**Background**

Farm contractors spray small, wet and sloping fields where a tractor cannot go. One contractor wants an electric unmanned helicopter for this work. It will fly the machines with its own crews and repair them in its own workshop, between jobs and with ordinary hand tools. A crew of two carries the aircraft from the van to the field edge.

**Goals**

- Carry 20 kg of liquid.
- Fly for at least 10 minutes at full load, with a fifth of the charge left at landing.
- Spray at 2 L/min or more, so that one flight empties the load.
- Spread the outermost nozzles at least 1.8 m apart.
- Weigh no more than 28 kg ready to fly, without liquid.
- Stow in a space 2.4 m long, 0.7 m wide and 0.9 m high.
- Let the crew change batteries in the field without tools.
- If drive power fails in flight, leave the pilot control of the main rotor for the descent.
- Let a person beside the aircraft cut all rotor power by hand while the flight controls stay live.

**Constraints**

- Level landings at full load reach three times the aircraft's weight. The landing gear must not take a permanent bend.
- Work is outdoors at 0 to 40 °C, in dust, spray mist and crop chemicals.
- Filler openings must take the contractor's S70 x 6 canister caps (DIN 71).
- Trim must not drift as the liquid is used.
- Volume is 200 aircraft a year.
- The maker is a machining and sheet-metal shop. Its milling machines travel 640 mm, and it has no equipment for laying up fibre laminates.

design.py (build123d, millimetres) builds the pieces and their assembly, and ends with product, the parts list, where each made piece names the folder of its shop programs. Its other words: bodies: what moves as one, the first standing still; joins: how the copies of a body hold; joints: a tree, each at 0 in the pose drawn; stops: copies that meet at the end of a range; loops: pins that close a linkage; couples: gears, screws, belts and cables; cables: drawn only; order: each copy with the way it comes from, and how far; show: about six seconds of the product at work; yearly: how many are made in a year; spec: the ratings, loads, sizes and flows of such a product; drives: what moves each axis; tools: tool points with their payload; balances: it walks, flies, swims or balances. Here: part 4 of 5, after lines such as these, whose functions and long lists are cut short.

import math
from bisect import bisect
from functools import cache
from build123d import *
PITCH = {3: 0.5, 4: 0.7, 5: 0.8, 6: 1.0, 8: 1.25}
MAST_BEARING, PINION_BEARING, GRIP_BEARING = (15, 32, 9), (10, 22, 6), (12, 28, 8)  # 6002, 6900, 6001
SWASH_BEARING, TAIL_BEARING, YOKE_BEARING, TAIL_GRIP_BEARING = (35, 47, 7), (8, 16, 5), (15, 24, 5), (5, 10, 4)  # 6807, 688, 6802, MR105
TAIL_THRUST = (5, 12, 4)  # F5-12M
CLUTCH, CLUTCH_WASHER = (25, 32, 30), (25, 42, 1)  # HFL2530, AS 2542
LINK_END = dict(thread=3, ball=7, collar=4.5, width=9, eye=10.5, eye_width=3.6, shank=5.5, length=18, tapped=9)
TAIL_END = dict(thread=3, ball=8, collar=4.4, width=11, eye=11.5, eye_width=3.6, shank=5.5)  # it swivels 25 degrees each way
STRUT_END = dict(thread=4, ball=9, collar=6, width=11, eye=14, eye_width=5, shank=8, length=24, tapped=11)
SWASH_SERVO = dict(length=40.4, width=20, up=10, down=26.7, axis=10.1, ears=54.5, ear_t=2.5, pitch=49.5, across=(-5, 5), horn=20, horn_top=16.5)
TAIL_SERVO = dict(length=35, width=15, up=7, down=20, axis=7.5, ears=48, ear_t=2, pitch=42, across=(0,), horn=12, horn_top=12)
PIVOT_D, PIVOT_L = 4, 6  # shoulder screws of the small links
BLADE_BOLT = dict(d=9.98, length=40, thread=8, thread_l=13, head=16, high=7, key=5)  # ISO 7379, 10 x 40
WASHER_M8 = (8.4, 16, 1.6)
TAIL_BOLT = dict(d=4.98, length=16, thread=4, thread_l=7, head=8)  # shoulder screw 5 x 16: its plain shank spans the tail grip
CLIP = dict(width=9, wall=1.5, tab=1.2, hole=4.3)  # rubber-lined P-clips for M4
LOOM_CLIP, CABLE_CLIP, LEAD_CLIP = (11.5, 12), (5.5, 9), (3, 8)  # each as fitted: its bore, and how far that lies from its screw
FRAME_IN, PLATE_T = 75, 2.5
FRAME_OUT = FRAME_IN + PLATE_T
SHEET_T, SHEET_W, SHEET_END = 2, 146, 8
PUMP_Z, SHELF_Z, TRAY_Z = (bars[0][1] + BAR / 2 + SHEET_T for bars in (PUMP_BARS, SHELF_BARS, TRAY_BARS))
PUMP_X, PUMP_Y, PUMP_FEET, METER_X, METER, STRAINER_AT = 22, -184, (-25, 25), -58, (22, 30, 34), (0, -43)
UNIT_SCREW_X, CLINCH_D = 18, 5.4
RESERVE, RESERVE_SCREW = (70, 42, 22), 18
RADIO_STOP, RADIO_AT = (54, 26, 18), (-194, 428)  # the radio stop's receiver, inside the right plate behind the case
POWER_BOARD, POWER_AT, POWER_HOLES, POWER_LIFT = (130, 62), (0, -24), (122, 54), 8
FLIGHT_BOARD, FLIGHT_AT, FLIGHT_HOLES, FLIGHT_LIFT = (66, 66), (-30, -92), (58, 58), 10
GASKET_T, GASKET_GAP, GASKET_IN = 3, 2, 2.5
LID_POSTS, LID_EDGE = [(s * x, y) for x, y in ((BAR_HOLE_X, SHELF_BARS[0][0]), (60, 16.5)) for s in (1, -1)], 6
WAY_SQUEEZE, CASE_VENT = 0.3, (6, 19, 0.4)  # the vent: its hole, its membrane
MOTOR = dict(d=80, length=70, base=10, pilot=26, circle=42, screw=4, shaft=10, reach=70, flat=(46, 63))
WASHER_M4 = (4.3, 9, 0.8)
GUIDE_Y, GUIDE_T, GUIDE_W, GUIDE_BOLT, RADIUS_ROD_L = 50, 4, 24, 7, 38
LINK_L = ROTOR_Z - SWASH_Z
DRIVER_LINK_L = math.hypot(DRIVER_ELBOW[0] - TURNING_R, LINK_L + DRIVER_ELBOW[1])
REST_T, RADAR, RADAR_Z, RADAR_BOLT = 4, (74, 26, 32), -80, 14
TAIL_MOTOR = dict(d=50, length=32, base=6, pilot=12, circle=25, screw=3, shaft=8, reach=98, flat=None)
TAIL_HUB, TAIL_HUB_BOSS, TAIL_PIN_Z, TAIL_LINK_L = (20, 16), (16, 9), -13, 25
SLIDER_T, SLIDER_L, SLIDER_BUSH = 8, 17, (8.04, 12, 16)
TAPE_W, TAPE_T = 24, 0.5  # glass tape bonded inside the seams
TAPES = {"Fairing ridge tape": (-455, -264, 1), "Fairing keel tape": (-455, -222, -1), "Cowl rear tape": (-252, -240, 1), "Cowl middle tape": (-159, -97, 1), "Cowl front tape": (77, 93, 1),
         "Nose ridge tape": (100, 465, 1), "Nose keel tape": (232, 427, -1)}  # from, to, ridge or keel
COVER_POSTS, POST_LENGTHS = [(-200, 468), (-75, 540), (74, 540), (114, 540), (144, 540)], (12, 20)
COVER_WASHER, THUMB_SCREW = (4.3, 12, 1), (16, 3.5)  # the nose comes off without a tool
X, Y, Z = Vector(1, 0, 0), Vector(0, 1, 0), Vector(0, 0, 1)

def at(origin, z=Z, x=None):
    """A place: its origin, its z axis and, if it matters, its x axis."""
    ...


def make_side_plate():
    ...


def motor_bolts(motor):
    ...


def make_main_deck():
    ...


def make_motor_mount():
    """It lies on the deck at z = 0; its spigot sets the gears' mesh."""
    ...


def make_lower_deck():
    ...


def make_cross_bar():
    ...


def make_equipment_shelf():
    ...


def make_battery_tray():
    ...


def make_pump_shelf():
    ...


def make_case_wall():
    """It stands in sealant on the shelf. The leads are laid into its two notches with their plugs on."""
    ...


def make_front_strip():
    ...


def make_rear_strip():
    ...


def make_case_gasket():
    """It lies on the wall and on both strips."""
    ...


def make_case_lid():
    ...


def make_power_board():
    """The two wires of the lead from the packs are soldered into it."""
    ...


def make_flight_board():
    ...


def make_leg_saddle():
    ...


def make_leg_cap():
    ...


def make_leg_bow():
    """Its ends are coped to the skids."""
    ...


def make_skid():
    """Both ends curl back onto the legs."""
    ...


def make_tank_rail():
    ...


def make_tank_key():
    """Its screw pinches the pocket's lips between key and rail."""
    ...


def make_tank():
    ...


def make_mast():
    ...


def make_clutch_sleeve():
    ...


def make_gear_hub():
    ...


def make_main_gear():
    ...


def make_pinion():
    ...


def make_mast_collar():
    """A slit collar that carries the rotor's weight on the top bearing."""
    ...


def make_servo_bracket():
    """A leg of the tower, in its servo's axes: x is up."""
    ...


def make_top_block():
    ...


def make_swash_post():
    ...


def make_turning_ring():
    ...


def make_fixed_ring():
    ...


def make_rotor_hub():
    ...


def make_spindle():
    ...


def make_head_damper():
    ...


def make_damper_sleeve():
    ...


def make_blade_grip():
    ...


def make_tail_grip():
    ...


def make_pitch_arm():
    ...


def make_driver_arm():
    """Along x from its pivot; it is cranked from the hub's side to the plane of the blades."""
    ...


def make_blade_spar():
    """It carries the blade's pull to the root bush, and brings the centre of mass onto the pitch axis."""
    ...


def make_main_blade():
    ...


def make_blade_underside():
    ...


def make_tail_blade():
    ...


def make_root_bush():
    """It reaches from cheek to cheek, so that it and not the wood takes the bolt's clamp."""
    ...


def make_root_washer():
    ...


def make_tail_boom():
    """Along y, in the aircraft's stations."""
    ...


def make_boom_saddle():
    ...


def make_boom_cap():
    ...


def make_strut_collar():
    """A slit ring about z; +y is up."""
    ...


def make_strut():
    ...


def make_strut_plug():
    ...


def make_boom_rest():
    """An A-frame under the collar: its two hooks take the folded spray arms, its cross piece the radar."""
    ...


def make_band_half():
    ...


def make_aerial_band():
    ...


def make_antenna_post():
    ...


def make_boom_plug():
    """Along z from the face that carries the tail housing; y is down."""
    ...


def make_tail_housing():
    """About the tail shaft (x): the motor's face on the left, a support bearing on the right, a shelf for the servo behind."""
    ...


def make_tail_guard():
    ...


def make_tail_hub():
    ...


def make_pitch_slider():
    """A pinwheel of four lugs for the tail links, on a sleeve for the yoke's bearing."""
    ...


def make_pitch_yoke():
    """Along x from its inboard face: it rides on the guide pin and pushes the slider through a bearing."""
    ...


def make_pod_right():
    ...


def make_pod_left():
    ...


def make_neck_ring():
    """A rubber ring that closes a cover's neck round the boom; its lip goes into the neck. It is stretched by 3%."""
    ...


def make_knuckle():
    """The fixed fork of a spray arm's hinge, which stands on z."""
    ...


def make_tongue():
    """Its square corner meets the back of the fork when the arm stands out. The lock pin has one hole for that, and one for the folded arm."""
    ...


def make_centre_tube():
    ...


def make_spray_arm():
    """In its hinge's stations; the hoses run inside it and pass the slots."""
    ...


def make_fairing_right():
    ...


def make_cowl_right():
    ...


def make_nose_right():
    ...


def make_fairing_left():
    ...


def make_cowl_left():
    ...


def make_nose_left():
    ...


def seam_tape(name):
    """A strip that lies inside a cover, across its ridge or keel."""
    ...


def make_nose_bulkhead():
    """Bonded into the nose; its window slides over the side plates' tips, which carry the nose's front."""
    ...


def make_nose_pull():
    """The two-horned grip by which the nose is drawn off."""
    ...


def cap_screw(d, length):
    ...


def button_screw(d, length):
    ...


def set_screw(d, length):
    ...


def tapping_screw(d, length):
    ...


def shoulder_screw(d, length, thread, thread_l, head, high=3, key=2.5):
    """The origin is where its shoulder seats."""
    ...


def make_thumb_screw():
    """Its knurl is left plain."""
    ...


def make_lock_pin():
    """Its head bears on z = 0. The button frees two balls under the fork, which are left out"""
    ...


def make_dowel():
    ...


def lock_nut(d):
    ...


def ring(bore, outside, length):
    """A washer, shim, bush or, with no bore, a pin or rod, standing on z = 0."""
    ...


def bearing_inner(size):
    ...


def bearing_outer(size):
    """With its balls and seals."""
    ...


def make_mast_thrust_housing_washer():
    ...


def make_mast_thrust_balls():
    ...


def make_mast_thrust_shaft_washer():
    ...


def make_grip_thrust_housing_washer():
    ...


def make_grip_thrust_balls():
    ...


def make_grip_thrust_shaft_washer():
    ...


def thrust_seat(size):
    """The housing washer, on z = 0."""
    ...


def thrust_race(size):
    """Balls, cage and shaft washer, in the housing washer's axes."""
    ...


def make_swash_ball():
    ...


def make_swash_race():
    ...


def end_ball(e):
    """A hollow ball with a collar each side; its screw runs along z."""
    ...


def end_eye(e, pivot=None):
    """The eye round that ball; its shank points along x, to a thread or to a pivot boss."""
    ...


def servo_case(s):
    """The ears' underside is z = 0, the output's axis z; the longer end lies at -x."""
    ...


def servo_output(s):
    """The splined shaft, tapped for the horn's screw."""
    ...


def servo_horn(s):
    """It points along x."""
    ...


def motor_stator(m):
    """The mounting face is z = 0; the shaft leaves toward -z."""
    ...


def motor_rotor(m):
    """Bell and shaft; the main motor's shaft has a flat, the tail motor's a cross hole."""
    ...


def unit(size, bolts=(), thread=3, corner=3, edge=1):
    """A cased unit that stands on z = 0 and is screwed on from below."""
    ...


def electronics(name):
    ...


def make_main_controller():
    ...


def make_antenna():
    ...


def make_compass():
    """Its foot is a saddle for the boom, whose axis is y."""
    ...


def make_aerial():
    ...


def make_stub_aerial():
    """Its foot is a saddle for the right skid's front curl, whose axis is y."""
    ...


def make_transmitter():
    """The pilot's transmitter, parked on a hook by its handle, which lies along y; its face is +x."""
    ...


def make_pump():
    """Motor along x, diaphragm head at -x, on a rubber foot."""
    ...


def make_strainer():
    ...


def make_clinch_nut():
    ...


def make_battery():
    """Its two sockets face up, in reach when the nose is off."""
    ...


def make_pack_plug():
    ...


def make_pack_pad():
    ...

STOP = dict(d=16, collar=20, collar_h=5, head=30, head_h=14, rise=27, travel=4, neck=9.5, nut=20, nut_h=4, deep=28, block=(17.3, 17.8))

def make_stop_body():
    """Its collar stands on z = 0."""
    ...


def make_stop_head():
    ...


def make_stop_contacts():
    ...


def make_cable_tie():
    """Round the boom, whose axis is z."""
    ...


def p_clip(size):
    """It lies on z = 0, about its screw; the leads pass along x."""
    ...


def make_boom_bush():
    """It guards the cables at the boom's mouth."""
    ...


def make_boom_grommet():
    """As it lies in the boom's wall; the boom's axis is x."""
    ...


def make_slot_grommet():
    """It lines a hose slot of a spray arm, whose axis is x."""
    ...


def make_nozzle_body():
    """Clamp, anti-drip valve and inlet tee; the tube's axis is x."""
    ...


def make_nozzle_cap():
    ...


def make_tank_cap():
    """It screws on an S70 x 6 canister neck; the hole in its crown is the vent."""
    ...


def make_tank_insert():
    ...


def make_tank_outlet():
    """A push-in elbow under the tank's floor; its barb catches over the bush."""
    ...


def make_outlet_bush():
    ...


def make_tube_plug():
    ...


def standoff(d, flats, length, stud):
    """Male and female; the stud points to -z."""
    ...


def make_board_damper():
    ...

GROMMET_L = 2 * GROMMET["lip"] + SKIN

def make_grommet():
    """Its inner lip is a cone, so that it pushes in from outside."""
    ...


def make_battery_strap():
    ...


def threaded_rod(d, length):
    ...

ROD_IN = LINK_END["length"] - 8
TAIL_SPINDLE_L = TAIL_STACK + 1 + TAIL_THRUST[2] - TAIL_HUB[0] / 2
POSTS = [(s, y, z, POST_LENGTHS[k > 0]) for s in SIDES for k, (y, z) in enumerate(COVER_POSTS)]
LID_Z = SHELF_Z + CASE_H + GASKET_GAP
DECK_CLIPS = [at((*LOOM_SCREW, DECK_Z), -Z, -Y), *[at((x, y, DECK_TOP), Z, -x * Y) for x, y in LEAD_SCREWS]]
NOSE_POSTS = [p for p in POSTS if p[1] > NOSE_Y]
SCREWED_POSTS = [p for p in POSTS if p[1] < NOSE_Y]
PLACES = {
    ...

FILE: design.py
    "Case gasket": [Pos(0, 0, LID_Z - GASKET_T)],
    "Case lid": [Pos(0, 0, LID_Z)],
    "Case vent": [at((*FLIGHT_AT, SHELF_Z - SHEET_T), -Z)],

    "Lid post": [Pos(x, y, SHELF_Z) for x, y in LID_POSTS],
    "Lid nut": [at((x, y, SHELF_Z - SHEET_T), -Z) for x, y in LID_POSTS[2:]],
    "Lid screw": [Pos(x, y, LID_Z + SHEET_T + (CLIP["tab"] if k == 0 else 0)) for k, (x, y) in enumerate(LID_POSTS)],
    "Cable clip": [at((*LID_POSTS[0], LID_Z + SHEET_T), Z, Y)],
    "Loom clip": DECK_CLIPS[:1],
    "Lead clip": DECK_CLIPS[1:],
    "Clip screw": [clip * Pos(0, 0, CLIP["tab"]) for clip in DECK_CLIPS],
    # covers
    "Fairing right": [Pos()],
    "Fairing left": [Pos()],
    "Cowl right": [Pos()],
    "Cowl left": [Pos()],
    "Nose right": [Pos()],
    "Nose left": [Pos()],
    "Nose bulkhead": [Pos()],
    "Nose pull": [Pos()],
    **{name: [Pos()] for name in TAPES},
    "Fairing post": [at((s * FRAME_OUT, y, z), s * X) for s, y, z, length in POSTS if length == POST_LENGTHS[0]],
    "Cover post": [at((s * FRAME_OUT, y, z), s * X) for s, y, z, length in POSTS if length == POST_LENGTHS[1]],
    "Post nut": [at((s * FRAME_IN, y, z), -s * X) for s, y, z, _ in POSTS],
    "Grommet": [at((s * (FRAME_OUT + length), y, z), s * X) for s, y, z, length in POSTS],
    "Cover washer": [at((s * (FRAME_OUT + length + GROMMET_L), y, z), s * X) for s, y, z, length in SCREWED_POSTS],
    "Cover screw": [at((s * (FRAME_OUT + length + GROMMET_L + COVER_WASHER[2]), y, z), s * X) for s, y, z, length in SCREWED_POSTS],
    "Thumb screw": [at((s * (FRAME_OUT + length + GROMMET_L), y, z), s * X) for s, y, z, length in NOSE_POSTS],
}
PLACES["Mast bearing outer"] = PLACES["Mast bearing inner"]
PLACES["Mast thrust balls"] = PLACES["Mast thrust housing washer"]
PLACES["Mast thrust shaft washer"] = PLACES["Mast thrust housing washer"]
PLACES["Pinion bearing outer"] = PLACES["Pinion bearing inner"]
PLACES["Swash bearing outer"] = PLACES["Swash bearing inner"]
PLACES["Grip bearing outer"] = PLACES["Grip bearing inner"]
PLACES["Grip thrust balls"] = PLACES["Grip thrust housing washer"]
PLACES["Grip thrust shaft washer"] = PLACES["Grip thrust housing washer"]
PLACES["Tail bearing outer"] = PLACES["Tail bearing inner"]
PLACES["Yoke bearing outer"] = PLACES["Yoke bearing inner"]
PLACES["Tail grip bearing outer"] = PLACES["Tail grip bearing inner"]
PLACES["Tail thrust race"] = PLACES["Tail thrust seat"]
PLACES["Outlet bush"] = PLACES["Tank outlet"]
PLACES["Nozzle cap"] = PLACES["Nozzle body"]


def copies(name, shape):
    return [place * shape for place in PLACES[name]]


if __name__ == "__main__":
    assembly = Compound(children=[
        *copies("Side plate", make_side_plate()),  # Side plate
        *copies("Main deck", make_main_deck()),  # Main deck
        *copies("Lower deck", make_lower_deck()),  # Lower deck
        *copies("Cross bar", make_cross_bar()),  # Cross bar
        *copies("Frame screw", button_screw(4, 10)),  # Frame screw
        *copies("Frame dowel", make_dowel()),  # Frame dowel
        *copies("Pump shelf", make_pump_shelf()),  # Pump shelf
        *copies("Equipment shelf", make_equipment_shelf()),  # Equipment shelf
        *copies("Battery tray", make_battery_tray()),  # Battery tray
        *copies("Shelf screw", button_screw(4, 10)),  # Shelf screw
        *copies("Leg bow", make_leg_bow()),  # Leg bow
        *copies("Skid", make_skid()),  # Skid
        *copies("Tank rail", make_tank_rail()),  # Tank rail
        *copies("Leg saddle", make_leg_saddle()),  # Leg saddle
        *copies("Leg cap", make_leg_cap()),  # Leg cap
        *copies("Leg screw", cap_screw(4, 20)),  # Leg screw
        *copies("Stub aerial", make_stub_aerial()),  # Stub aerial
        *copies("Mast", make_mast()),  # Mast
        *copies("Mast bearing inner", bearing_inner(MAST_BEARING)),  # Mast bearing inner
        *copies("Mast bearing outer", bearing_outer(MAST_BEARING)),  # Mast bearing outer
        *copies("Mast thrust housing washer", make_mast_thrust_housing_washer()),  # Mast thrust housing washer
        *copies("Mast thrust balls", make_mast_thrust_balls()),  # Mast thrust balls
        *copies("Mast thrust shaft washer", make_mast_thrust_shaft_washer()),  # Mast thrust shaft washer
        *copies("Clutch sleeve", make_clutch_sleeve()),  # Clutch sleeve
        *copies("Clutch", ring(*CLUTCH)),  # Clutch
        *copies("Clutch washer", ring(*CLUTCH_WASHER)),  # Clutch washer
        *copies("Gear hub", make_gear_hub()),  # Gear hub
        *copies("Main gear", make_main_gear()),  # Main gear
        *copies("Gear washer", ring(*WASHER_M4)),  # Gear washer
        *copies("Gear screw", cap_screw(4, 14)),  # Gear screw
        *copies("Mast bolt", cap_screw(5, 35)),  # Mast bolt
        *copies("Mast nut", lock_nut(5)),  # Mast nut
        *copies("Mast collar", make_mast_collar()),  # Mast collar
        *copies("Collar screw", cap_screw(3, 14)),  # Collar screw
        *copies("Main stator", motor_stator(MOTOR)),  # Main stator
        *copies("Main bell", motor_rotor(MOTOR)),  # Main bell
        *copies("Motor mount", make_motor_mount()),  # Motor mount
        *copies("Motor screw", cap_screw(4, 16)),  # Motor screw
        *copies("Mount screw", cap_screw(4, 12)),  # Mount screw
        *copies("Pinion", make_pinion()),  # Pinion
        *copies("Pinion screw", set_screw(4, 5)),  # Pinion screw
        *copies("Pinion bearing inner", bearing_inner(PINION_BEARING)),  # Pinion bearing inner
        *copies("Pinion bearing outer", bearing_outer(PINION_BEARING)),  # Pinion bearing outer
        *copies("Servo bracket", make_servo_bracket()),  # Servo bracket
        *copies("Top block", make_top_block()),  # Top block
        *copies("Tower dowel", make_dowel()),  # Tower dowel
        *copies("Tower screw", cap_screw(4, 20)),  # Tower screw
        *copies("Swash servo", servo_case(SWASH_SERVO)),  # Swash servo
        *copies("Swash spline", servo_output(SWASH_SERVO)),  # Swash spline
        *copies("Swash horn", servo_horn(SWASH_SERVO)),  # Swash horn
        *copies("Servo screw", button_screw(3, 10)),  # Servo screw
        *copies("Spline screw", button_screw(3, 6)),  # Spline screw
        *copies("Swash ball", make_swash_ball()),  # Swash ball
        *copies("Swash race", make_swash_race()),  # Swash race
        *copies("Turning ring", make_turning_ring()),  # Turning ring
        *copies("Fixed ring", make_fixed_ring()),  # Fixed ring
        *copies("Swash bearing inner", bearing_inner(SWASH_BEARING)),  # Swash bearing inner
        *copies("Swash bearing outer", bearing_outer(SWASH_BEARING)),  # Swash bearing outer
        *copies("Swash post", make_swash_post()),  # Swash post
        *copies("Post screw", button_screw(3, 10)),  # Post screw
        *copies("Link eye", end_eye(LINK_END)),  # Link eye
        *copies("Link ball", end_ball(LINK_END)),  # Link ball
        *copies("Link rod", threaded_rod(3, LINK_L - 2 * ROD_IN)),  # Link rod
        *copies("Short rod", threaded_rod(3, RADIUS_ROD_L - 2 * ROD_IN)),  # Short rod
        *copies("Horn screw", cap_screw(3, 12)),  # Horn screw
        *copies("Ball screw", cap_screw(3, 16)),  # Ball screw
        *copies("Rotor hub", make_rotor_hub()),  # Rotor hub
        *copies("Spindle", make_spindle()),  # Spindle
        *copies("Head damper", make_head_damper()),  # Head damper
        *copies("Damper sleeve", make_damper_sleeve()),  # Damper sleeve
        *copies("Head shim", ring(12, 16, 1)),  # Head shim
        *copies("Blade grip", make_blade_grip()),  # Blade grip
        *copies("Grip bearing inner", bearing_inner(GRIP_BEARING)),  # Grip bearing inner
        *copies("Grip bearing outer", bearing_outer(GRIP_BEARING)),  # Grip bearing outer
        *copies("Grip shim", ring(20, 28, 1)),  # Grip shim
        *copies("Grip thrust housing washer", make_grip_thrust_housing_washer()),  # Grip thrust housing washer
        *copies("Grip thrust balls", make_grip_thrust_balls()),  # Grip thrust balls
        *copies("Grip thrust shaft washer", make_grip_thrust_shaft_washer()),  # Grip thrust shaft washer
        *copies("Spindle washer", ring(8.4, 21, 4)),  # Spindle washer
        *copies("Spindle screw", cap_screw(8, 18)),  # Spindle screw
        *copies("Pitch arm", make_pitch_arm()),  # Pitch arm
        *copies("Arm screw", cap_screw(4, 14)),  # Arm screw
        *copies("Driver arm", make_driver_arm()),  # Driver arm
        *copies("Driver link", end_eye(LINK_END, DRIVER_LINK_L)),  # Driver link
        *copies("Driver ball", end_ball(LINK_END)),  # Driver ball
        *copies("Pivot screw", shoulder_screw(PIVOT_D - 0.04, PIVOT_L, 3, 5, 7)),  # Pivot screw
        *copies("Blade spar", make_blade_spar()),  # Blade spar
        *copies("Main blade", make_main_blade()),  # Main blade
        *copies("Blade underside", make_blade_underside()),  # Blade underside
        *copies("Root bush", make_root_bush()),  # Root bush
        *copies("Root washer", make_root_washer()),  # Root washer
        *copies("Blade bolt", shoulder_screw(**BLADE_BOLT)),  # Blade bolt
        *copies("Blade washer", ring(*WASHER_M8)),  # Blade washer
        *copies("Blade nut", lock_nut(8)),  # Blade nut
        *copies("Tail boom", make_tail_boom()),  # Tail boom
        *copies("Boom bush", make_boom_bush()),  # Boom bush
        *copies("Boom grommet", make_boom_grommet()),  # Boom grommet
        *copies("Cable tie", make_cable_tie()),  # Cable tie
        *copies("Boom saddle", make_boom_saddle()),  # Boom saddle
        *copies("Boom cap", make_boom_cap()),  # Boom cap
        *copies("Boom bolt", cap_screw(5, 65)),  # Boom bolt
        *copies("Clocking screw", button_screw(4, 10)),  # Clocking screw
        *copies("Strut collar", make_strut_collar()),  # Strut collar
        *copies("Strut collar screw", cap_screw(4, 22)),  # Strut collar screw
        *copies("Strut", make_strut()),  # Strut
        *copies("Strut plug", make_strut_plug()),  # Strut plug
        *copies("Strut stud", threaded_rod(4, 18)),  # Strut stud
        *copies("Strut eye", end_eye(STRUT_END)),  # Strut eye
        *copies("Strut ball", end_ball(STRUT_END)),  # Strut ball
        *copies("Strut front screw", cap_screw(4, 22)),  # Strut front screw
        *copies("Strut rear screw", cap_screw(4, 20)),  # Strut rear screw
        *copies("Boom rest", make_boom_rest()),  # Boom rest
        *copies("Rest screw", button_screw(3, 12)),  # Rest screw
        *copies("Radar", unit((RADAR[0], RADAR[2], RADAR[1]), (-RADAR_BOLT, RADAR_BOLT))),  # Radar
        *copies("Radar screw", button_screw(3, 10)),  # Radar screw
        *copies("Band half", make_band_half()),  # Band half
        *copies("Aerial band", make_aerial_band()),  # Aerial band
        *copies("Band screw", cap_screw(3, 20)),  # Band screw
        *copies("Aerial screw", cap_screw(3, 12)),  # Aerial screw
        *copies("Antenna post", make_antenna_post()),  # Antenna post
        *copies("Antenna", make_antenna()),  # Antenna
        *copies("Antenna screw", cap_screw(3, 12)),  # Antenna screw
        *copies("Compass", make_compass()),  # Compass
        *copies("Aerial", make_aerial()),  # Aerial
        *copies("Transmitter", make_transmitter()),  # Transmitter
        *copies("Boom plug", make_boom_plug()),  # Boom plug
        *copies("Tail housing", make_tail_housing()),  # Tail housing
        *copies("Plug screw", cap_screw(4, 16)),  # Plug screw
        *copies("Tail guard", make_tail_guard()),  # Tail guard
        *copies("Guard bolt", cap_screw(4, 50)),  # Guard bolt
        *copies("Guard nut", lock_nut(4)),  # Guard nut
        *copies("Tail stator", motor_stator(TAIL_MOTOR)),  # Tail stator
        *copies("Tail bell", motor_rotor(TAIL_MOTOR)),  # Tail bell
        *copies("Tail motor screw", cap_screw(3, 30)),  # Tail motor screw
        *copies("Tail bearing inner", bearing_inner(TAIL_BEARING)),  # Tail bearing inner
        *copies("Tail bearing outer", bearing_outer(TAIL_BEARING)),  # Tail bearing outer
        *copies("Tail servo", servo_case(TAIL_SERVO)),  # Tail servo
        *copies("Tail spline", servo_output(TAIL_SERVO)),  # Tail spline
        *copies("Tail horn", servo_horn(TAIL_SERVO)),  # Tail horn
        *copies("Guide pin", ring(0, 4, 40)),  # Guide pin
        *copies("Pitch yoke", make_pitch_yoke()),  # Pitch yoke
        *copies("Yoke bearing inner", bearing_inner(YOKE_BEARING)),  # Yoke bearing inner
        *copies("Yoke bearing outer", bearing_outer(YOKE_BEARING)),  # Yoke bearing outer
        *copies("Pitch slider", make_pitch_slider()),  # Pitch slider
        *copies("Slider bush", ring(*SLIDER_BUSH)),  # Slider bush
        *copies("Tail hub", make_tail_hub()),  # Tail hub
        *copies("Tail pin", ring(0, 3, 16)),  # Tail pin
        *copies("Tail grip", make_tail_grip()),  # Tail grip
        *copies("Tail grip bearing inner", bearing_inner(TAIL_GRIP_BEARING)),  # Tail grip bearing inner
        *copies("Tail grip bearing outer", bearing_outer(TAIL_GRIP_BEARING)),  # Tail grip bearing outer
        *copies("Tail hub shim", ring(5, 7, 1)),  # Tail hub shim
        *copies("Tail grip shim", ring(8, 12, 1)),  # Tail grip shim
        *copies("Tail thrust seat", thrust_seat(TAIL_THRUST)),  # Tail thrust seat
        *copies("Tail thrust race", thrust_race(TAIL_THRUST)),  # Tail thrust race
        *copies("Tail spindle", shoulder_screw(5, TAIL_SPINDLE_L, 4, 5.5, 9)),  # Tail spindle
        *copies("Tail link", end_eye(TAIL_END, TAIL_LINK_L)),  # Tail link
        *copies("Tail ball", end_ball(TAIL_END)),  # Tail ball
        *copies("Tail ball screw", cap_screw(3, 16)),  # Tail ball screw
        *copies("Tail blade", make_tail_blade()),  # Tail blade
        *copies("Tail blade bolt", shoulder_screw(**TAIL_BOLT)),  # Tail blade bolt
        *copies("Tail blade nut", lock_nut(4)),  # Tail blade nut
        *copies("Pod right", make_pod_right()),  # Pod right
        *copies("Pod left", make_pod_left()),  # Pod left
        *copies("Pod screw", tapping_screw(2.9, 9.5)),  # Pod screw
        *copies("Neck ring", make_neck_ring()),  # Neck ring
        *copies("Tank", make_tank()),  # Tank
        *copies("Tank cap", make_tank_cap()),  # Tank cap
        *copies("Tank key", make_tank_key()),  # Tank key
        *copies("Tank insert", make_tank_insert()),  # Tank insert
        *copies("Tank screw", button_screw(5, 10)),  # Tank screw
        *copies("Tank outlet", make_tank_outlet()),  # Tank outlet
        *copies("Outlet bush", make_outlet_bush()),  # Outlet bush
        *copies("Strainer", make_strainer()),  # Strainer
        *copies("Clinch nut", make_clinch_nut()),  # Clinch nut
        *copies("Pump", make_pump()),  # Pump
        *copies("Flow meter", unit(METER, (0,), 4)),  # Flow meter
        *copies("Pump screw", button_screw(4, 8)),  # Pump screw
        *copies("Centre tube", make_centre_tube()),  # Centre tube
        *copies("Knuckle", make_knuckle()),  # Knuckle
        *copies("Knuckle screw", cap_screw(4, 22)),  # Knuckle screw
        *copies("Knuckle nut", lock_nut(4)),  # Knuckle nut
        *copies("Tongue", make_tongue()),  # Tongue
        *copies("Friction washer", ring(6.4, 18, 0.5)),  # Friction washer
        *copies("Hinge bolt", cap_screw(6, 35)),  # Hinge bolt
        *copies("Hinge nut", lock_nut(6)),  # Hinge nut
        *copies("Lock pin", make_lock_pin()),  # Lock pin
        *copies("Spray arm", make_spray_arm()),  # Spray arm
        *copies("Slot grommet", make_slot_grommet()),  # Slot grommet
        *copies("Arm plug", make_tube_plug()),  # Arm plug
        *copies("Nozzle body", make_nozzle_body()),  # Nozzle body
        *copies("Nozzle cap", make_nozzle_cap()),  # Nozzle cap
        *copies("Battery", make_battery()),  # Battery
        *copies("Pack plug", make_pack_plug()),  # Pack plug
        *copies("Pack pad", make_pack_pad()),  # Pack pad
        *copies("Stop button", make_stop_body()),  # Stop button
        *copies("Stop head", make_stop_head()),  # Stop head
        *copies("Stop ring", ring(STOP["d"], STOP["nut"], STOP["nut_h"])),  # Stop ring
        *copies("Stop contacts", make_stop_contacts()),  # Stop contacts
        *copies("Reserve battery", unit(RESERVE, (-RESERVE_SCREW, RESERVE_SCREW))),  # Reserve battery
        *copies("Reserve screw", button_screw(3, 8)),  # Reserve screw
        *copies("Radio stop", unit(RADIO_STOP, (-RESERVE_SCREW, RESERVE_SCREW))),  # Radio stop
        *copies("Battery strap", make_battery_strap()),  # Battery strap
        *copies("Main controller", make_main_controller()),  # Main controller
        *copies("Distribution block", electronics("Distribution block")),  # Distribution block
        *copies("Tail controller", electronics("Tail controller")),  # Tail controller
        *copies("Servo regulator", electronics("Servo regulator")),  # Servo regulator
        *copies("Receiver", electronics("Receiver")),  # Receiver
        *copies("Unit screw", button_screw(3, 8)),  # Unit screw
        *copies("Power board", make_power_board()),  # Power board
        *copies("Flight board", make_flight_board()),  # Flight board
        *copies("Board post", standoff(3, 5.5, POWER_LIFT, 7)),  # Board post
        *copies("Board damper", make_board_damper()),  # Board damper
        *copies("Board nut", lock_nut(3)),  # Board nut
        *copies("Board screw", button_screw(3, 6)),  # Board screw
        *copies("Case wall", make_case_wall()),  # Case wall
        *copies("Front strip", make_front_strip()),  # Front strip
        *copies("Rear strip", make_rear_strip()),  # Rear strip
        *copies("Case gasket", make_case_gasket()),  # Case gasket
        *copies("Case lid", make_case_lid()),  # Case lid
        *copies("Case vent", ring(0, *CASE_VENT[1:])),  # Case vent
        *copies("Lid post", standoff(4, 7, LID_Z - SHELF_Z, 8)),  # Lid post
        *copies("Lid nut", lock_nut(4)),  # Lid nut
        *copies("Lid screw", button_screw(4, 10)),  # Lid screw
        *copies("Cable clip", p_clip(CABLE_CLIP)),  # Cable clip
        *copies("Loom clip", p_clip(LOOM_CLIP)),  # Loom clip
        *copies("Lead clip", p_clip(LEAD_CLIP)),  # Lead clip
        *copies("Clip screw", button_screw(4, 10)),  # Clip screw
        *copies("Fairing right", make_fairing_right()),  # Fairing right
        *copies("Fairing left", make_fairing_left()),  # Fairing left
        *copies("Cowl right", make_cowl_right()),  # Cowl right
        *copies("Cowl left", make_cowl_left()),  # Cowl left
        *copies("Nose right", make_nose_right()),  # Nose right
        *copies("Nose left", make_nose_left()),  # Nose left
        *copies("Nose bulkhead", make_nose_bulkhead()),  # Nose bulkhead
        *copies("Nose pull", make_nose_pull()),  # Nose pull
        *copies("Fairing ridge tape", seam_tape("Fairing ridge tape")),  # Fairing ridge tape
        *copies("Fairing keel tape", seam_tape("Fairing keel tape")),  # Fairing keel tape
        *copies("Cowl rear tape", seam_tape("Cowl rear tape")),  # Cowl rear tape
        *copies("Cowl middle tape", seam_tape("Cowl middle tape")),  # Cowl middle tape
        *copies("Cowl front tape", seam_tape("Cowl front tape")),  # Cowl front tape
        *copies("Nose ridge tape", seam_tape("Nose ridge tape")),  # Nose ridge tape
        *copies("Nose keel tape", seam_tape("Nose keel tape")),  # Nose keel tape
        *copies("Fairing post", standoff(4, 7, POST_LENGTHS[0], 8)),  # Fairing post
        *copies("Cover post", standoff(4, 7, POST_LENGTHS[1], 8)),  # Cover post
        *copies("Post nut", lock_nut(4)),  # Post nut
        *copies("Grommet", make_grommet()),  # Grommet
        *copies("Cover washer", ring(*COVER_WASHER)),  # Cover washer
        *copies("Cover screw", button_screw(4, 14)),  # Cover screw
        *copies("Thumb screw", make_thumb_screw()),  # Thumb screw
    ])


# ================================================================ the product
def made(folder, material, finish, **more):
    return dict(folder=folder, material=material, finish=finish, **more)


def sockets(points, d, depth, z=0):
    return [{"male": False, "d": d, "pitch": PITCH[d], "from": [x, y, z], "to": [x, y, z + depth]} for x, y in points]


def stud(d, length):
    return [{"male": True, "d": d, "pitch": PITCH[d], "from": [0, 0, 0], "to": [0, 0, -length]}]


def rod_socket(e):
    return [{"male": False, "d": e["thread"], "pitch": PITCH[e["thread"]], "from": [e["length"], 0, 0], "to": [e["length"] - e["tapped"], 0, 0]}]


PIECES = {
    "Side plate": made("side_plate", "aluminium 6061-T6", "clear anodised aluminium"),
    "Main deck": made("main_deck", "aluminium 6061-T6", "clear anodised aluminium"),
    "Lower deck": made("lower_deck", "aluminium 6061-T6", "clear anodised aluminium"),
    "Cross bar": made("cross_bar", "aluminium 6061-T6", "clear anodised aluminium"),
    "Frame screw": dict(bought="ISO7380 M4x10", finish="stainless steel"),
    "Frame dowel": dict(bought="ISO2338 4x10"),
    "Pump shelf": made("pump_shelf", "aluminium 6061-T6", "clear anodised aluminium"),
    "Equipment shelf": made("equipment_shelf", "aluminium 6061-T6", "clear anodised aluminium"),
    "Battery tray": made("battery_tray", "aluminium 6061-T6", "clear anodised aluminium"),
    "Shelf screw": dict(bought="ISO7380 M4x10", finish="stainless steel"),
    "Leg bow": made("leg_bow", "aluminium 6061-T6", "bright aluminium"),
    "Skid": made("skid", "aluminium 6061-T6", "bright aluminium"),
    "Tank rail": made("tank_rail", "aluminium 6063-T6", "bright aluminium"),
    "Leg saddle": made("leg_saddle", "aluminium 6061-T6", "clear anodised aluminium"),
    "Leg cap": made("leg_cap", "aluminium 6061-T6", "clear anodised aluminium"),
    "Leg screw": dict(bought="ISO4762 M4x20", finish="stainless steel"),
    "Stub aerial": dict(bought="stub aerial 2.4 GHz for the control link, on foam tape", material="ABS", finish="black plastic", grams=22),
    "Mast": made("mast", "alloy steel 42CrMo4", "ground steel"),
    "Mast bearing inner": dict(bought="BEARING 6002"),
    "Mast bearing outer": dict(bought="BEARING 6002"),
    "Mast thrust housing washer": dict(bought="thrust ball bearing 51102, 15 x 28 x 9", material="bearing steel 100Cr6", finish="ground steel", grams=8.9),
    "Mast thrust balls": dict(bought="thrust ball bearing 51102, 15 x 28 x 9", material="bearing steel 100Cr6 balls in a pressed steel cage", finish="bright steel", grams=6.0),
    "Mast thrust shaft washer": dict(bought="thrust ball bearing 51102, 15 x 28 x 9", material="bearing steel 100Cr6", finish="ground steel", grams=9.1),
    "Clutch sleeve": made("clutch_sleeve", "bearing steel 100Cr6", "ground steel"),
    "Clutch": dict(bought="one-way needle clutch HFL2530, 25 x 32 x 30, 66 N m", grams=44, material="bearing steel 100Cr6", finish="ground steel"),
    "Clutch washer": dict(bought="thrust washer AS 2542, 25 x 42 x 1", material="hardened spring steel", finish="ground steel", grams=7),
    "Gear hub": made("gear_hub", "alloy steel 42CrMo4", "blackened steel"),
    "Main gear": made("main_gear", "acetal (POM)", "white plastic"),
    "Gear washer": dict(bought="ISO7089 M4", finish="stainless steel"),
    "Gear screw": dict(bought="ISO4762 M4x14", finish="stainless steel"),
    "Mast bolt": dict(bought="ISO4762 M5x35", material="alloy steel, class 12.9", finish="zinc flake steel"),
    "Mast nut": dict(bought="ISO7040 M5", finish="stainless steel"),
    "Mast collar": made("mast_collar", "aluminium 7075-T6", "#1f4fa8 anodised aluminium"),
    "Collar screw": dict(bought="ISO4762 M3x14", finish="stainless steel"),
    "Main stator": dict(bought="brushless outrunner motor 280 rpm/V, 44 V, 5 kW continuous, 8 kW peak", material="electrical steel and copper", finish="#1a1a1c anodised aluminium", grams=780, threads=sockets(motor_bolts(MOTOR), 4, 10)),
    "Main bell": dict(bought="brushless outrunner motor 280 rpm/V, 44 V, 5 kW continuous, 8 kW peak", material="steel", finish="#b8862d anodised aluminium", grams=470),
    "Motor mount": made("motor_mount", "aluminium 6061-T6", "clear anodised aluminium"),
    "Motor screw": dict(bought="ISO4762 M4x16", finish="stainless steel"),
    "Mount screw": dict(bought="ISO4762 M4x12", finish="stainless steel"),
    "Pinion": made("pinion", "alloy steel 42CrMo4", "blackened steel"),
    "Pinion screw": dict(bought="ISO4026 M4x5"),
    "Pinion bearing inner": dict(bought="BEARING 6900"),
    "Pinion bearing outer": dict(bought="BEARING 6900"),
    "Servo bracket": made("servo_bracket", "aluminium 6061-T6", "clear anodised aluminium"),
    "Top block": made("top_block", "aluminium 6061-T6", "clear anodised aluminium"),
    "Tower dowel": dict(bought="ISO2338 4x10"),
    "Tower screw": dict(bought="ISO4762 M4x20", finish="stainless steel"),
    "Swash servo": dict(bought="brushless digital servo 40 x 20, steel gears, 8 V, 5 N m, 0.12 s per 60 deg", material="aluminium", finish="#1a1a1c anodised aluminium", grams=78),
    "Swash spline": dict(bought="brushless digital servo 40 x 20, steel gears, 8 V, 5 N m, 0.12 s per 60 deg", material="steel", finish="steel", grams=2, threads=sockets([(0, 0)], 3, -6, SWASH_SERVO["horn_top"] - 1)),
    "Swash horn": dict(bought="servo horn, 25-tooth spline, 20 long", material="aluminium", finish="#1f4fa8 anodised aluminium", grams=2, threads=sockets([(SWASH_SERVO["horn"], 0)], 3, -3.5, SWASH_SERVO["horn_top"])),
    "Servo screw": dict(bought="ISO7380 M3x10", finish="stainless steel"),
    "Spline screw": dict(bought="ISO7380 M3x6", finish="stainless steel"),
    "Swash ball": dict(bought="spherical plain bearing GE15, 15 x 26 x 12, lined bore", material="bearing steel 100Cr6", finish="chrome", grams=13),
    "Swash race": dict(bought="spherical plain bearing GE15, 15 x 26 x 12, lined bore", grams=12, material="bearing steel 100Cr6", finish="ground steel"),
    "Turning ring": made("turning_ring", "aluminium 7075-T6", "#1f4fa8 anodised aluminium"),
    "Fixed ring": made("fixed_ring", "aluminium 7075-T6", "#1f4fa8 anodised aluminium"),
    "Swash bearing inner": dict(bought="thin section bearing 6807, 35 x 47 x 7", grams=14, material="bearing steel 100Cr6", finish="ground steel"),
    "Swash bearing outer": dict(bought="thin section bearing 6807, 35 x 47 x 7", grams=14, material="bearing steel 100Cr6", finish="ground steel"),
    "Swash post": made("swash_post", "aluminium 6061-T6", "#1a1a1c anodised aluminium"),
    "Post screw": dict(bought="ISO7380 M3x10", finish="stainless steel"),
    "Link eye": dict(bought="ball link M3 with hollow steel ball", material="PA6-GF30", finish="black plastic", grams=1, threads=rod_socket(LINK_END)),
    "Link ball": dict(bought="ball link M3 with hollow steel ball", material="stainless steel", finish="chrome", grams=1.2),
    "Link rod": dict(bought="ROD M3x68", finish="stainless steel"),
    "Short rod": dict(bought="ROD M3x18", finish="stainless steel"),
    "Horn screw": dict(bought="ISO4762 M3x12", finish="stainless steel"),
    "Ball screw": dict(bought="ISO4762 M3x16", finish="stainless steel"),
    "Rotor hub": made("rotor_hub", "aluminium 7075-T6", "#1f4fa8 anodised aluminium"),
    "Spindle": made("spindle", "alloy steel 42CrMo4", "ground steel"),
    "Head damper": made("head_damper", "TPU", "black rubber"),
    "Damper sleeve": made("damper_sleeve", "stainless steel 303", "stainless steel"),
    "Head shim": dict(bought="shim ring 12 x 16 x 1", material="stainless steel", finish="stainless steel"),
    "Blade grip": made("blade_grip", "aluminium 7075-T6", "#1f4fa8 anodised aluminium"),
    "Grip bearing inner": dict(bought="BEARING 6001"),
    "Grip bearing outer": dict(bought="BEARING 6001"),
    "Grip shim": dict(bought="shim ring 20 x 28 x 1", material="stainless steel", finish="stainless steel"),
    "Grip thrust housing washer": dict(bought="thrust ball bearing 51101, 12 x 26 x 9", material="bearing steel 100Cr6", finish="ground steel", grams=8.1),
    "Grip thrust balls": dict(bought="thrust ball bearing 51101, 12 x 26 x 9", material="bearing steel 100Cr6 balls in a pressed steel cage", finish="bright steel", grams=5.5),
    "Grip thrust shaft washer": dict(bought="thrust ball bearing 51101, 12 x 26 x 9", material="bearing steel 100Cr6", finish="ground steel", grams=8.4),
    "Spindle washer": dict(bought="heavy washer DIN 7349 M8, 8.4 x 21 x 4", material="steel", finish="zinc steel"),
    "Spindle screw": dict(bought="ISO4762 M8x18", material="alloy steel, class 12.9", finish="zinc flake steel"),
    "Pitch arm": made("pitch_arm", "aluminium 7075-T6", "#1f4fa8 anodised aluminium"),
    "Arm screw": dict(bought="ISO4762 M4x14", finish="stainless steel"),
    "Driver arm": made("driver_arm", "aluminium 7075-T6", "#1f4fa8 anodised aluminium"),
    "Driver link": dict(bought="washout link, 40 long, with hollow steel ball", material="PA6-GF30", finish="black plastic", grams=2),
    "Driver ball": dict(bought="washout link, 40 long, with hollow steel ball", material="stainless steel", finish="chrome", grams=1.2),
    "Pivot screw": dict(bought="shoulder screw 4 x 6, M3", material="stainless steel", finish="stainless steel", threads=stud(3, 5)),
    "Blade spar": made("blade_spar", "alloy steel 42CrMo4", "blackened steel"),
    "Main blade": made("main_blade", "ash", "white paint"),
    "Blade underside": made("blade_underside", "ash", "white paint"),
    "Root bush": made("root_bush", "stainless steel 303", "stainless steel"),
    "Root washer": made("root_washer", "stainless steel 303", "stainless steel"),
    "Blade bolt": dict(bought="shoulder screw 10 x 40, M8, ISO 7379, 12.9", material="alloy steel", finish="blackened steel", grams=38.9, threads=stud(BLADE_BOLT["thread"], BLADE_BOLT["thread_l"])),
    "Blade washer": dict(bought="ISO7089 M8", finish="stainless steel"),
    "Blade nut": dict(bought="ISO7040 M8", finish="stainless steel"),
    "Tail boom": made("tail_boom", "aluminium 6061-T6", "#d8262c paint"),
    "Boom bush": dict(bought="open cable bush for tube 40 x 1.5", material="LDPE", finish="black plastic"),
    "Boom grommet": dict(bought="rubber grommet for a 10 mm hole, 10 x 7, 1.5 mm panel", material="rubber", finish="black rubber", grams=0.5, flexible=True),
    "Cable tie": dict(bought="cable tie 4.8 x 200", material="PA6", finish="black plastic", grams=1, flexible=True),
    "Boom saddle": made("boom_saddle", "aluminium 6061-T6", "clear anodised aluminium"),
    "Boom cap": made("boom_cap", "aluminium 6061-T6", "clear anodised aluminium"),
    "Boom bolt": dict(bought="ISO4762 M5x65", finish="stainless steel"),
    "Clocking screw": dict(bought="ISO7380 M4x10", finish="stainless steel"),
    "Strut collar": made("strut_collar", "aluminium 6061-T6", "clear anodised aluminium"),
    "Strut collar screw": dict(bought="ISO4762 M4x22", finish="stainless steel"),
    "Strut": made("strut", "aluminium 6061-T6", "bright aluminium"),
    "Strut plug": made("strut_plug", "aluminium 6061-T6", "bright aluminium"),
    "Strut stud": dict(bought="ROD M4x18", finish="stainless steel"),
    "Strut eye": dict(bought="rod end M4 with hollow steel ball", material="aluminium", finish="bright aluminium", grams=3, threads=rod_socket(STRUT_END)),
    "Strut ball": dict(bought="rod end M4 with hollow steel ball", material="stainless steel", finish="chrome", grams=2.5),
    "Strut front screw": dict(bought="ISO4762 M4x22", finish="stainless steel"),
    "Strut rear screw": dict(bought="ISO4762 M4x20", finish="stainless steel"),
    "Boom rest": made("boom_rest", "aluminium 6061-T6", "bright aluminium"),
    "Rest screw": dict(bought="ISO7380 M3x12", finish="stainless steel"),
    "Radar": dict(bought="height radar 24 GHz, 5 V 1.5 W", material="ABS", finish="dark grey plastic", grams=70, threads=sockets([(-RADAR_BOLT, 0), (RADAR_BOLT, 0)], 3, 8)),
    "Radar screw": dict(bought="ISO7380 M3x10", finish="stainless steel"),
    "Band half": made("band_half", "aluminium 6061-T6", "#d8262c anodised aluminium"),
    "Aerial band": made("aerial_band", "aluminium 6061-T6", "#d8262c anodised aluminium"),
    "Band screw": dict(bought="ISO4762 M3x20", finish="stainless steel"),
    "Aerial screw": dict(bought="ISO4762 M3x12", finish="stainless steel"),
    "Antenna post": made("antenna_post", "aluminium 6061-T6", "white paint"),
    "Antenna": dict(bought="RTK satellite antenna, active, 3.3 V", material="ASA", finish="white plastic", grams=110),
    "Antenna screw": dict(bought="ISO4762 M3x12", finish="stainless steel"),
    "Compass": dict(bought="compass module, 5 V, on foam tape", material="ABS", finish="light grey plastic", grams=25),
    "Aerial": dict(bought="whip aerial 900 MHz with M5 stud", material="TPE", finish="black plastic", grams=20, threads=stud(5, 8)),
    "Transmitter": dict(bought="radio control transmitter 2.4 GHz, 12 channels", material="ABS", finish="black plastic", grams=750, prop=True),
    "Boom plug": made("boom_plug", "aluminium 6061-T6", "clear anodised aluminium"),
    "Tail housing": made("tail_housing", "aluminium 6061-T6", "#1f4fa8 anodised aluminium"),
    "Plug screw": dict(bought="ISO4762 M4x16", finish="stainless steel"),
    "Tail guard": made("tail_guard", "aluminium 6061-T6", "bright aluminium"),
    "Guard bolt": dict(bought="ISO4762 M4x50", finish="stainless steel"),
    "Guard nut": dict(bought="ISO10511 M4", finish="stainless steel"),
    "Tail stator": dict(bought="brushless outrunner motor 150 rpm/V, 44 V, 1 kW peak, long shaft", material="electrical steel and copper", finish="#1a1a1c anodised aluminium", grams=150, threads=sockets(motor_bolts(TAIL_MOTOR), 3, 7.5)),
    "Tail bell": dict(bought="brushless outrunner motor 150 rpm/V, 44 V, 1 kW peak, long shaft", material="steel", finish="steel", grams=130),
    "Tail motor screw": dict(bought="ISO4762 M3x30", finish="stainless steel"),
    "Tail bearing inner": dict(bought="BEARING 688"),
    "Tail bearing outer": dict(bought="BEARING 688"),
    "Tail servo": dict(bought="brushless digital servo 35 x 15, steel gears, 8 V, 2 N m, 0.08 s per 60 deg", material="aluminium", finish="#1a1a1c anodised aluminium", grams=42),
    "Tail spline": dict(bought="brushless digital servo 35 x 15, steel gears, 8 V, 2 N m, 0.08 s per 60 deg", material="steel", finish="steel", grams=2, threads=sockets([(0, 0)], 3, -6, TAIL_SERVO["horn_top"] - 1)),
    "Tail horn": dict(bought="servo horn, 25-tooth spline, 12 long", material="aluminium", finish="#1f4fa8 anodised aluminium", grams=1.5, threads=sockets([(TAIL_SERVO["horn"], 0)], 3, -3.5, TAIL_SERVO["horn_top"])),
    "Guide pin": dict(bought="ISO2338 4x40"),
    "Pitch yoke": made("pitch_yoke", "aluminium 6061-T6", "#1f4fa8 anodised aluminium"),
    "Yoke bearing inner": dict(bought="BEARING 6802"),
    "Yoke bearing outer": dict(bought="BEARING 6802"),
    "Pitch slider": made("pitch_slider", "aluminium 7075-T6", "#1f4fa8 anodised aluminium"),
    "Slider bush": dict(bought="sintered bush 8 x 12 x 16", material="sintered bronze", finish="bronze"),
    "Tail hub": made("tail_hub", "aluminium 7075-T6", "#1f4fa8 anodised aluminium"),
    "Tail pin": dict(bought="ISO2338 3x16"),
    "Tail grip": made("tail_grip", "aluminium 7075-T6", "#1f4fa8 anodised aluminium"),
    "Tail grip bearing inner": dict(bought="ball bearing MR105, 5 x 10 x 4", material="bearing steel 100Cr6", finish="ground steel"),
    "Tail grip bearing outer": dict(bought="ball bearing MR105, 5 x 10 x 4", material="bearing steel 100Cr6", finish="ground steel"),

    "Tail hub shim": dict(bought="shim ring 5 x 7 x 1", material="stainless steel", finish="stainless steel"),
    "Tail grip shim": dict(bought="shim ring 8 x 12 x 1", material="stainless steel", finish="stainless steel"),
    "Tail thrust seat": dict(bought="thrust ball bearing F5-12M, 5 x 12 x 4", material="bearing steel 100Cr6", finish="ground steel", grams=0.7),
    "Tail thrust race": dict(bought="thrust ball bearing F5-12M, 5 x 12 x 4", material="bearing steel 100Cr6", finish="ground steel", grams=1.3),
    "Tail spindle": dict(bought="shoulder screw 5 x 20, M4, class 12.9", material="alloy steel", finish="blackened steel", threads=stud(4, 5.5)),
    "Tail link": dict(bought="tail pitch link, 25 long, with high-angle steel ball", material="PA6-GF30", finish="black plastic", grams=1.4),
    "Tail ball": dict(bought="tail pitch link, 25 long, with high-angle steel ball", material="stainless steel", finish="chrome", grams=1.8),
    "Tail ball screw": dict(bought="ISO4762 M3x16", finish="stainless steel"),
    "Tail blade": made("tail_blade", "PA6-GF30", "black plastic"),
    "Tail blade bolt": dict(bought="shoulder screw 5 x 16, M4, class 12.9", material="alloy steel", finish="blackened steel", threads=stud(TAIL_BOLT["thread"], TAIL_BOLT["thread_l"])),
    "Tail blade nut": dict(bought="ISO10511 M4", finish="stainless steel"),
    "Pod right": made("pod_right", "ASA", "#d8262c plastic"),
    "Pod left": made("pod_left", "ASA", "#d8262c plastic"),
    "Pod screw": dict(bought="TAPPING 2.9x9.5", finish="stainless steel"),
    "Neck ring": made("neck_ring", "silicone", "#f0f0ee rubber"),
    "Tank": made("tank", "HDPE", "white plastic"),
    "Tank cap": dict(bought="vented canister cap S70 x 6 (DIN 71), with gasket", material="PP", finish="white plastic", grams=35),
    "Tank key": made("tank_key", "aluminium 6061-T6", "clear anodised aluminium"),
    "Tank insert": dict(bought="INSERT M5x8", finish="blackened steel"),
    "Tank screw": dict(bought="ISO7380 M5x10", finish="stainless steel"),
    "Tank outlet": dict(bought="push-in tank elbow, 10 mm stem, 8 mm hose", material="PP", finish="black plastic", grams=6),
    "Outlet bush": dict(bought="tank bush for a 14 mm hole and a 10 mm stem", material="rubber FKM", finish="black rubber", grams=2),
    "Strainer": dict(bought="line strainer 80 mesh, two inlets, M4 stud", material="PP", finish="black plastic", grams=45, threads=stud(4, 7)),
    "Clinch nut": dict(bought="CLINCH M4", finish="stainless steel"),
    "Pump": dict(bought="diaphragm pump 12 V 30 W, 3.5 L/min open, 2.4 L/min at 2 bar, FKM valves", material="PP and steel", finish="#1c2140 plastic", grams=380, threads=sockets([(x, 0) for x in PUMP_FEET], 4, 8)),
    "Flow meter": dict(bought="turbine flow meter 0.3 to 6 L/min, 5 V", material="PP", finish="black plastic", grams=35, threads=sockets([(0, 0)], 4, 8)),
    "Pump screw": dict(bought="ISO7380 M4x8", finish="stainless steel"),
    "Centre tube": made("centre_tube", "aluminium 7075-T6", "#1a1a1c anodised aluminium"),
    "Knuckle": made("knuckle", "aluminium 7075-T6", "bright aluminium"),
    "Knuckle screw": dict(bought="ISO4762 M4x22", material="alloy steel, class 12.9", finish="zinc flake steel"),
    "Knuckle nut": dict(bought="ISO10511 M4", finish="stainless steel"),
    "Tongue": made("tongue", "aluminium 7075-T6", "bright aluminium"),
    "Friction washer": dict(bought="nylon friction washer 6.4 x 18 x 0.5", material="PA6", finish="white plastic"),
    "Hinge bolt": dict(bought="ISO4762 M6x35", finish="stainless steel"),
    "Hinge nut": dict(bought="ISO7040 M6", finish="stainless steel"),
    "Lock pin": dict(bought="ball lock pin 5 x 25 with button head", material="stainless steel", finish="stainless steel", grams=9),
    "Spray arm": made("spray_arm", "aluminium 7075-T6", "#1a1a1c anodised aluminium"),
    "Slot grommet": dict(bought="oval rubber grommet for a 32 x 9.4 slot, 1 mm wall", material="rubber EPDM", finish="black rubber", grams=0.6, flexible=True),
    "Arm plug": dict(bought="tube plug for 20 x 1", material="LDPE", finish="black plastic"),
    "Nozzle body": dict(bought="clamp-on flat fan nozzle 110-015 with anti-drip valve", material="PP", finish="black plastic", grams=28),
    "Nozzle cap": dict(bought="clamp-on flat fan nozzle 110-015 with anti-drip valve", material="acetal (POM)", finish="#12a058 plastic", grams=6),
    "Battery": dict(bought="lithium polymer pack 6S 22.2 V 28 Ah, with protection board and thermistor", material="lithium polymer cells", finish="dark grey plastic", grams=4050),
    "Pack plug": dict(bought="anti-spark bullet plug 10 mm, 250 A, with polarised sleeve", material="PA6", finish="#c0281e plastic", grams=22),
    "Pack pad": dict(bought="self-adhesive foam strip 10 x 5", material="foam", finish="black foam", grams=1),
    "Stop button": dict(bought="emergency stop button 16 mm, twist release, one opening contact, IP65", material="PA6", finish="#f4dc12 plastic", grams=6, threads=[dict(male=True, d=STOP["d"], pitch=1, to=[0, 0, -STOP["neck"]], **{"from": [0, 0, 0]})]),
    "Stop head": dict(bought="emergency stop button 16 mm, twist release, one opening contact, IP65", material="PC", finish="#c0281e plastic", grams=8),
    "Stop ring": dict(bought="fixing ring M16 x 1 of the stop button", material="PA6", finish="black plastic", grams=1, threads=[dict(male=False, d=STOP["d"], pitch=1, to=[0, 0, STOP["nut_h"]], **{"from": [0, 0, 0]})]),
    "Stop contacts": dict(bought="emergency stop button 16 mm, twist release, one opening contact, IP65", material="PA6", finish="black plastic", grams=7),
    "Reserve battery": dict(bought="lithium-ion receiver pack 2S 7.4 V 2.5 Ah, 20 A, in a sealed case, with switch, protection board and thermistor", material="lithium-ion cells", finish="dark grey plastic", grams=120, threads=sockets([(-RESERVE_SCREW, 0), (RESERVE_SCREW, 0)], 3, 8)),
    "Reserve screw": dict(bought="ISO7380 M3x8", finish="stainless steel"),
    "Radio stop": dict(bought="radio stop receiver with hand transmitter, one latching contact that opens on the stop signal, sealed", material="PA6", finish="#c0281e plastic", grams=45, threads=sockets([(-RESERVE_SCREW, 0), (RESERVE_SCREW, 0)], 3, 8)),
    "Battery strap": dict(bought="hook-and-loop strap 25 x 650", material="fabric", finish="black fabric", grams=15),
    "Main controller": dict(bought="brushless motor controller 12S 250 A with governor, potted", material="aluminium", finish="#1a1a1c anodised aluminium", grams=360, threads=sockets([(-UNIT_SCREW_X, 0), (UNIT_SCREW_X, 0)], 3, 8)),
    "Distribution block": dict(bought="sealed power distribution unit with a 300 A contactor, precharge, a 250 A drive fuse and fused branches", material="aluminium", finish="#c0281e plastic", grams=300, threads=sockets([(-UNIT_SCREW_X, 0), (UNIT_SCREW_X, 0)], 3, 8)),
    "Tail controller": dict(bought="brushless motor controller 12S 40 A", material="aluminium", finish="#1a1a1c anodised aluminium", grams=55, threads=sockets([(-UNIT_SCREW_X, 0), (UNIT_SCREW_X, 0)], 3, 8)),
    "Servo regulator": dict(bought="step-down regulator 12S to 8.4 V, 20 A, 30 A peak, with changeover to a reserve battery", material="aluminium", finish="#1a1a1c anodised aluminium", grams=60, threads=sockets([(-UNIT_SCREW_X, 0), (UNIT_SCREW_X, 0)], 3, 8)),
    "Receiver": dict(bought="RTK receiver with data and control radios, 5 V 3 W", material="aluminium", finish="clear anodised aluminium", grams=75, threads=sockets([(-UNIT_SCREW_X, 0), (UNIT_SCREW_X, 0)], 3, 8)),
    "Unit screw": dict(bought="ISO7380 M3x8", finish="stainless steel"),
    "Power board": made("power_board", "FR4", "green"),
    "Flight board": made("flight_board", "FR4", "green"),
    "Board post": dict(bought="hexagon standoff M3 x 8, male and female", material="stainless steel", finish="stainless steel", threads=stud(3, 7) + sockets([(0, 0)], 3, -7, POWER_LIFT)),
    "Board damper": dict(bought="vibration damper M3, 7 x 10, male and female", material="steel", finish="black rubber", grams=1.5, threads=stud(3, 7) + sockets([(0, 0)], 3, -5, FLIGHT_LIFT)),
    "Board nut": dict(bought="ISO10511 M3", finish="stainless steel"),
    "Board screw": dict(bought="ISO7380 M3x6", finish="stainless steel"),
    "Case wall": made("case_wall", "PA12", "black plastic"),
    "Front strip": made("front_strip", "rubber EPDM", "black rubber"),
    "Rear strip": made("rear_strip", "rubber EPDM", "black rubber"),
    "Case gasket": made("case_gasket", "foam", "black foam"),
    "Case lid": made("case_lid", "aluminium 6061-T6", "clear anodised aluminium"),
    "Case vent": dict(bought="self-adhesive membrane vent, 19 across, IP67", material="PET", finish="white plastic", grams=0.2),
    "Lid post": dict(bought="hexagon standoff M4 x 45, male and female", material="aluminium", finish="bright aluminium", threads=stud(4, 8) + sockets([(0, 0)], 4, -10, LID_Z - SHELF_Z)),
    "Lid nut": dict(bought="ISO10511 M4", finish="stainless steel"),
    "Lid screw": dict(bought="ISO7380 M4x10", finish="stainless steel"),
    "Cable clip": dict(bought="P-clip 5 x 9, EPDM-lined", material="stainless steel", finish="stainless steel", grams=2),
    "Loom clip": dict(bought="P-clip 11 x 9, EPDM-lined", material="stainless steel", finish="stainless steel", grams=3),
    "Lead clip": dict(bought="P-clip 3 x 9, EPDM-lined", material="stainless steel", finish="stainless steel", grams=1.5),
    "Clip screw": dict(bought="ISO7380 M4x10", finish="stainless steel"),
    "Fairing right": made("fairing_right", "ASA", "#d8262c plastic"),
    "Fairing left": made("fairing_left", "ASA", "#d8262c plastic"),
    "Cowl right": made("cowl_right", "ASA", "#f4dc12 plastic"),
    "Cowl left": made("cowl_left", "ASA", "#f4dc12 plastic"),
    "Nose right": made("nose_right", "ASA", "#f4dc12 plastic"),
    "Nose left": made("nose_left", "ASA", "#f4dc12 plastic"),
    "Nose bulkhead": made("nose_bulkhead", "PA12", "white plastic"),
    "Nose pull": made("nose_pull", "PA12", "#f0c8b4 paint"),
    **{name: dict(bought=f"glass tape {TAPE_W} wide, {last - first} long, laid in epoxy", material="glass fabric", finish="white fabric", grams=round(0.02 * (last - first), 1)) for name, (first, last, _) in TAPES.items()},
    "Fairing post": dict(bought="hexagon standoff M4 x 12, male and female", material="aluminium", finish="bright aluminium", threads=stud(4, 8) + sockets([(0, 0)], 4, -10, POST_LENGTHS[0])),
    "Cover post": dict(bought="hexagon standoff M4 x 20, male and female", material="aluminium", finish="bright aluminium", threads=stud(4, 8) + sockets([(0, 0)], 4, -10, POST_LENGTHS[1])),
    "Post nut": dict(bought="ISO10511 M4", finish="stainless steel"),
    "Grommet": dict(bought="canopy grommet 4 x 11, for a 9 mm hole", material="rubber EPDM", finish="black rubber"),
    "Cover washer": dict(bought="large washer ISO 7093 M4, 4.3 x 12 x 1", material="stainless steel", finish="stainless steel"),
    "Cover screw": dict(bought="ISO7380 M4x14", finish="stainless steel"),
    "Thumb screw": dict(bought="knurled thumb screw DIN 653 M4 x 16", material="stainless steel", finish="stainless steel", threads=stud(4, 16)),
}


def n(name, *numbers):
    """Copies of a piece: those numbered, or all."""
    return [f"{name}-{k}" for k in numbers or range(1, len(PLACES[name]) + 1)]


def every(*names):
    return [copy for name in names for copy in n(name)]


def each(k, *names, per=1):
    """The k-th share of each of these pieces."""
    return [copy for name in names for copy in n(name, *range(per * (k - 1) + 1, per * k + 1))]


def span(first, last):
    return range(first, last + 1)


def pairs(first, second, how):
    return [[a, b, how] for a, b in zip(first, second * len(first) if len(second) == 1 else second)]


def v(vector):
    return [round(c, 4) for c in Vector(vector)]


# ---------------------------------------------------------------- what moves as one
LINK_NAMES = ["servo link 1", "servo link 2", "servo link 3", "pitch link 1", "pitch link 2", "yoke link", "radius rod"]
LINK_RODS = every("Link rod", "Short rod")
ARM_NAMES = ["right arm", "left arm"]
BODIES = {
    "frame": n("Main deck"),
    "rotor": every("Mast", "Mast bearing inner", "Mast thrust shaft washer", "Mast thrust balls", "Clutch sleeve", "Clutch washer", "Mast bolt", "Mast nut", "Mast collar", "Collar screw", "Rotor hub",
                   "Spindle", "Head damper", "Damper sleeve", "Head shim", "Grip bearing inner", "Grip thrust shaft washer", "Spindle washer", "Spindle screw") + n("Pivot screw", 1, 3),
    "gear": every("Clutch", "Gear hub", "Main gear", "Gear washer", "Gear screw"),
    "motor": every("Main bell", "Pinion", "Pinion screw", "Pinion bearing inner"),
    "swash ball": n("Swash ball"),
    "turning ring": every("Turning ring", "Swash race", "Swash bearing inner", "Driver ball") + n("Link ball", 7, 9) + n("Ball screw", 4, 6, 9, 10),
    "fixed ring": every("Fixed ring", "Swash bearing outer") + n("Link ball", 2, 4, 6, 14) + n("Ball screw", 1, 2, 3, 11),
    **{f"horn {k}": each(k, "Swash spline", "Swash horn", "Spline screw", "Horn screw") + n("Link ball", 2 * k - 1) for k in span(1, 3)},
    **{name: each(k, "Link eye", per=2) + [LINK_RODS[k - 1]] for k, name in enumerate(LINK_NAMES, 1)},
    **{f"grip {k}": each(k, "Blade grip", "Grip shim", "Grip thrust housing washer", "Grip thrust balls", "Pitch arm", "Blade bolt", "Blade washer", "Blade nut") + each(k, "Grip bearing outer", "Arm screw", per=2)
       + n("Link ball", 6 + 2 * k) + n("Ball screw", 3 + 2 * k) for k in span(1, 2)},
    **{f"blade {k}": each(k, "Main blade", "Blade underside", "Blade spar", "Root bush", "Root washer") for k in span(1, 2)},
    **{f"driver arm {k}": each(k, "Driver arm") + n("Pivot screw", 2 * k) for k in span(1, 2)},
    **{f"driver link {k}": each(k, "Driver link") for k in span(1, 2)},
    "tail rotor": every("Tail bell", "Tail bearing inner", "Tail hub", "Tail pin", "Tail grip bearing inner", "Tail hub shim", "Tail thrust race", "Tail spindle"),
    "tail horn": every("Tail spline", "Tail horn") + each(4, "Spline screw", "Horn screw") + n("Link ball", 11),
    "yoke": every("Pitch yoke", "Yoke bearing outer") + n("Link ball", 12) + n("Ball screw", 8),
    "slider": every("Pitch slider", "Slider bush", "Yoke bearing inner") + n("Pivot screw", *span(5, 8)),
    **{f"tail grip {k}": each(k, "Tail grip", "Tail grip shim", "Tail thrust seat", "Tail ball", "Tail ball screw", "Tail blade", "Tail blade bolt", "Tail blade nut")
       + each(k, "Tail grip bearing outer", per=2) for k in span(1, 4)},
    **{f"tail link {k}": each(k, "Tail link") for k in span(1, 4)},
    **{name: each(k, "Tongue", "Spray arm", "Arm plug") + each(k, "Nozzle body", "Nozzle cap", per=2) + each(k, "Slot grommet", per=4) for k, name in enumerate(ARM_NAMES, 1)},
    **{f"{name} pin": each(k, "Lock pin") for k, name in enumerate(ARM_NAMES, 1)},
    "transmitter": n("Transmitter"),
}

# Every screw in metal takes medium thread locker or a lock nut; the link rods lock themselves in their nylon eyes.
JOINS = [
    # the landing gear is TIG welded
    *[[bow, other, "weld"] for bow in n("Leg bow") for other in every("Skid", "Tank rail")],
    *pairs(n("Leg cap"), n("Leg bow", 1, 1, 2, 2), "clamp"), ["Mast collar-1", "Mast-1", "clamp"],
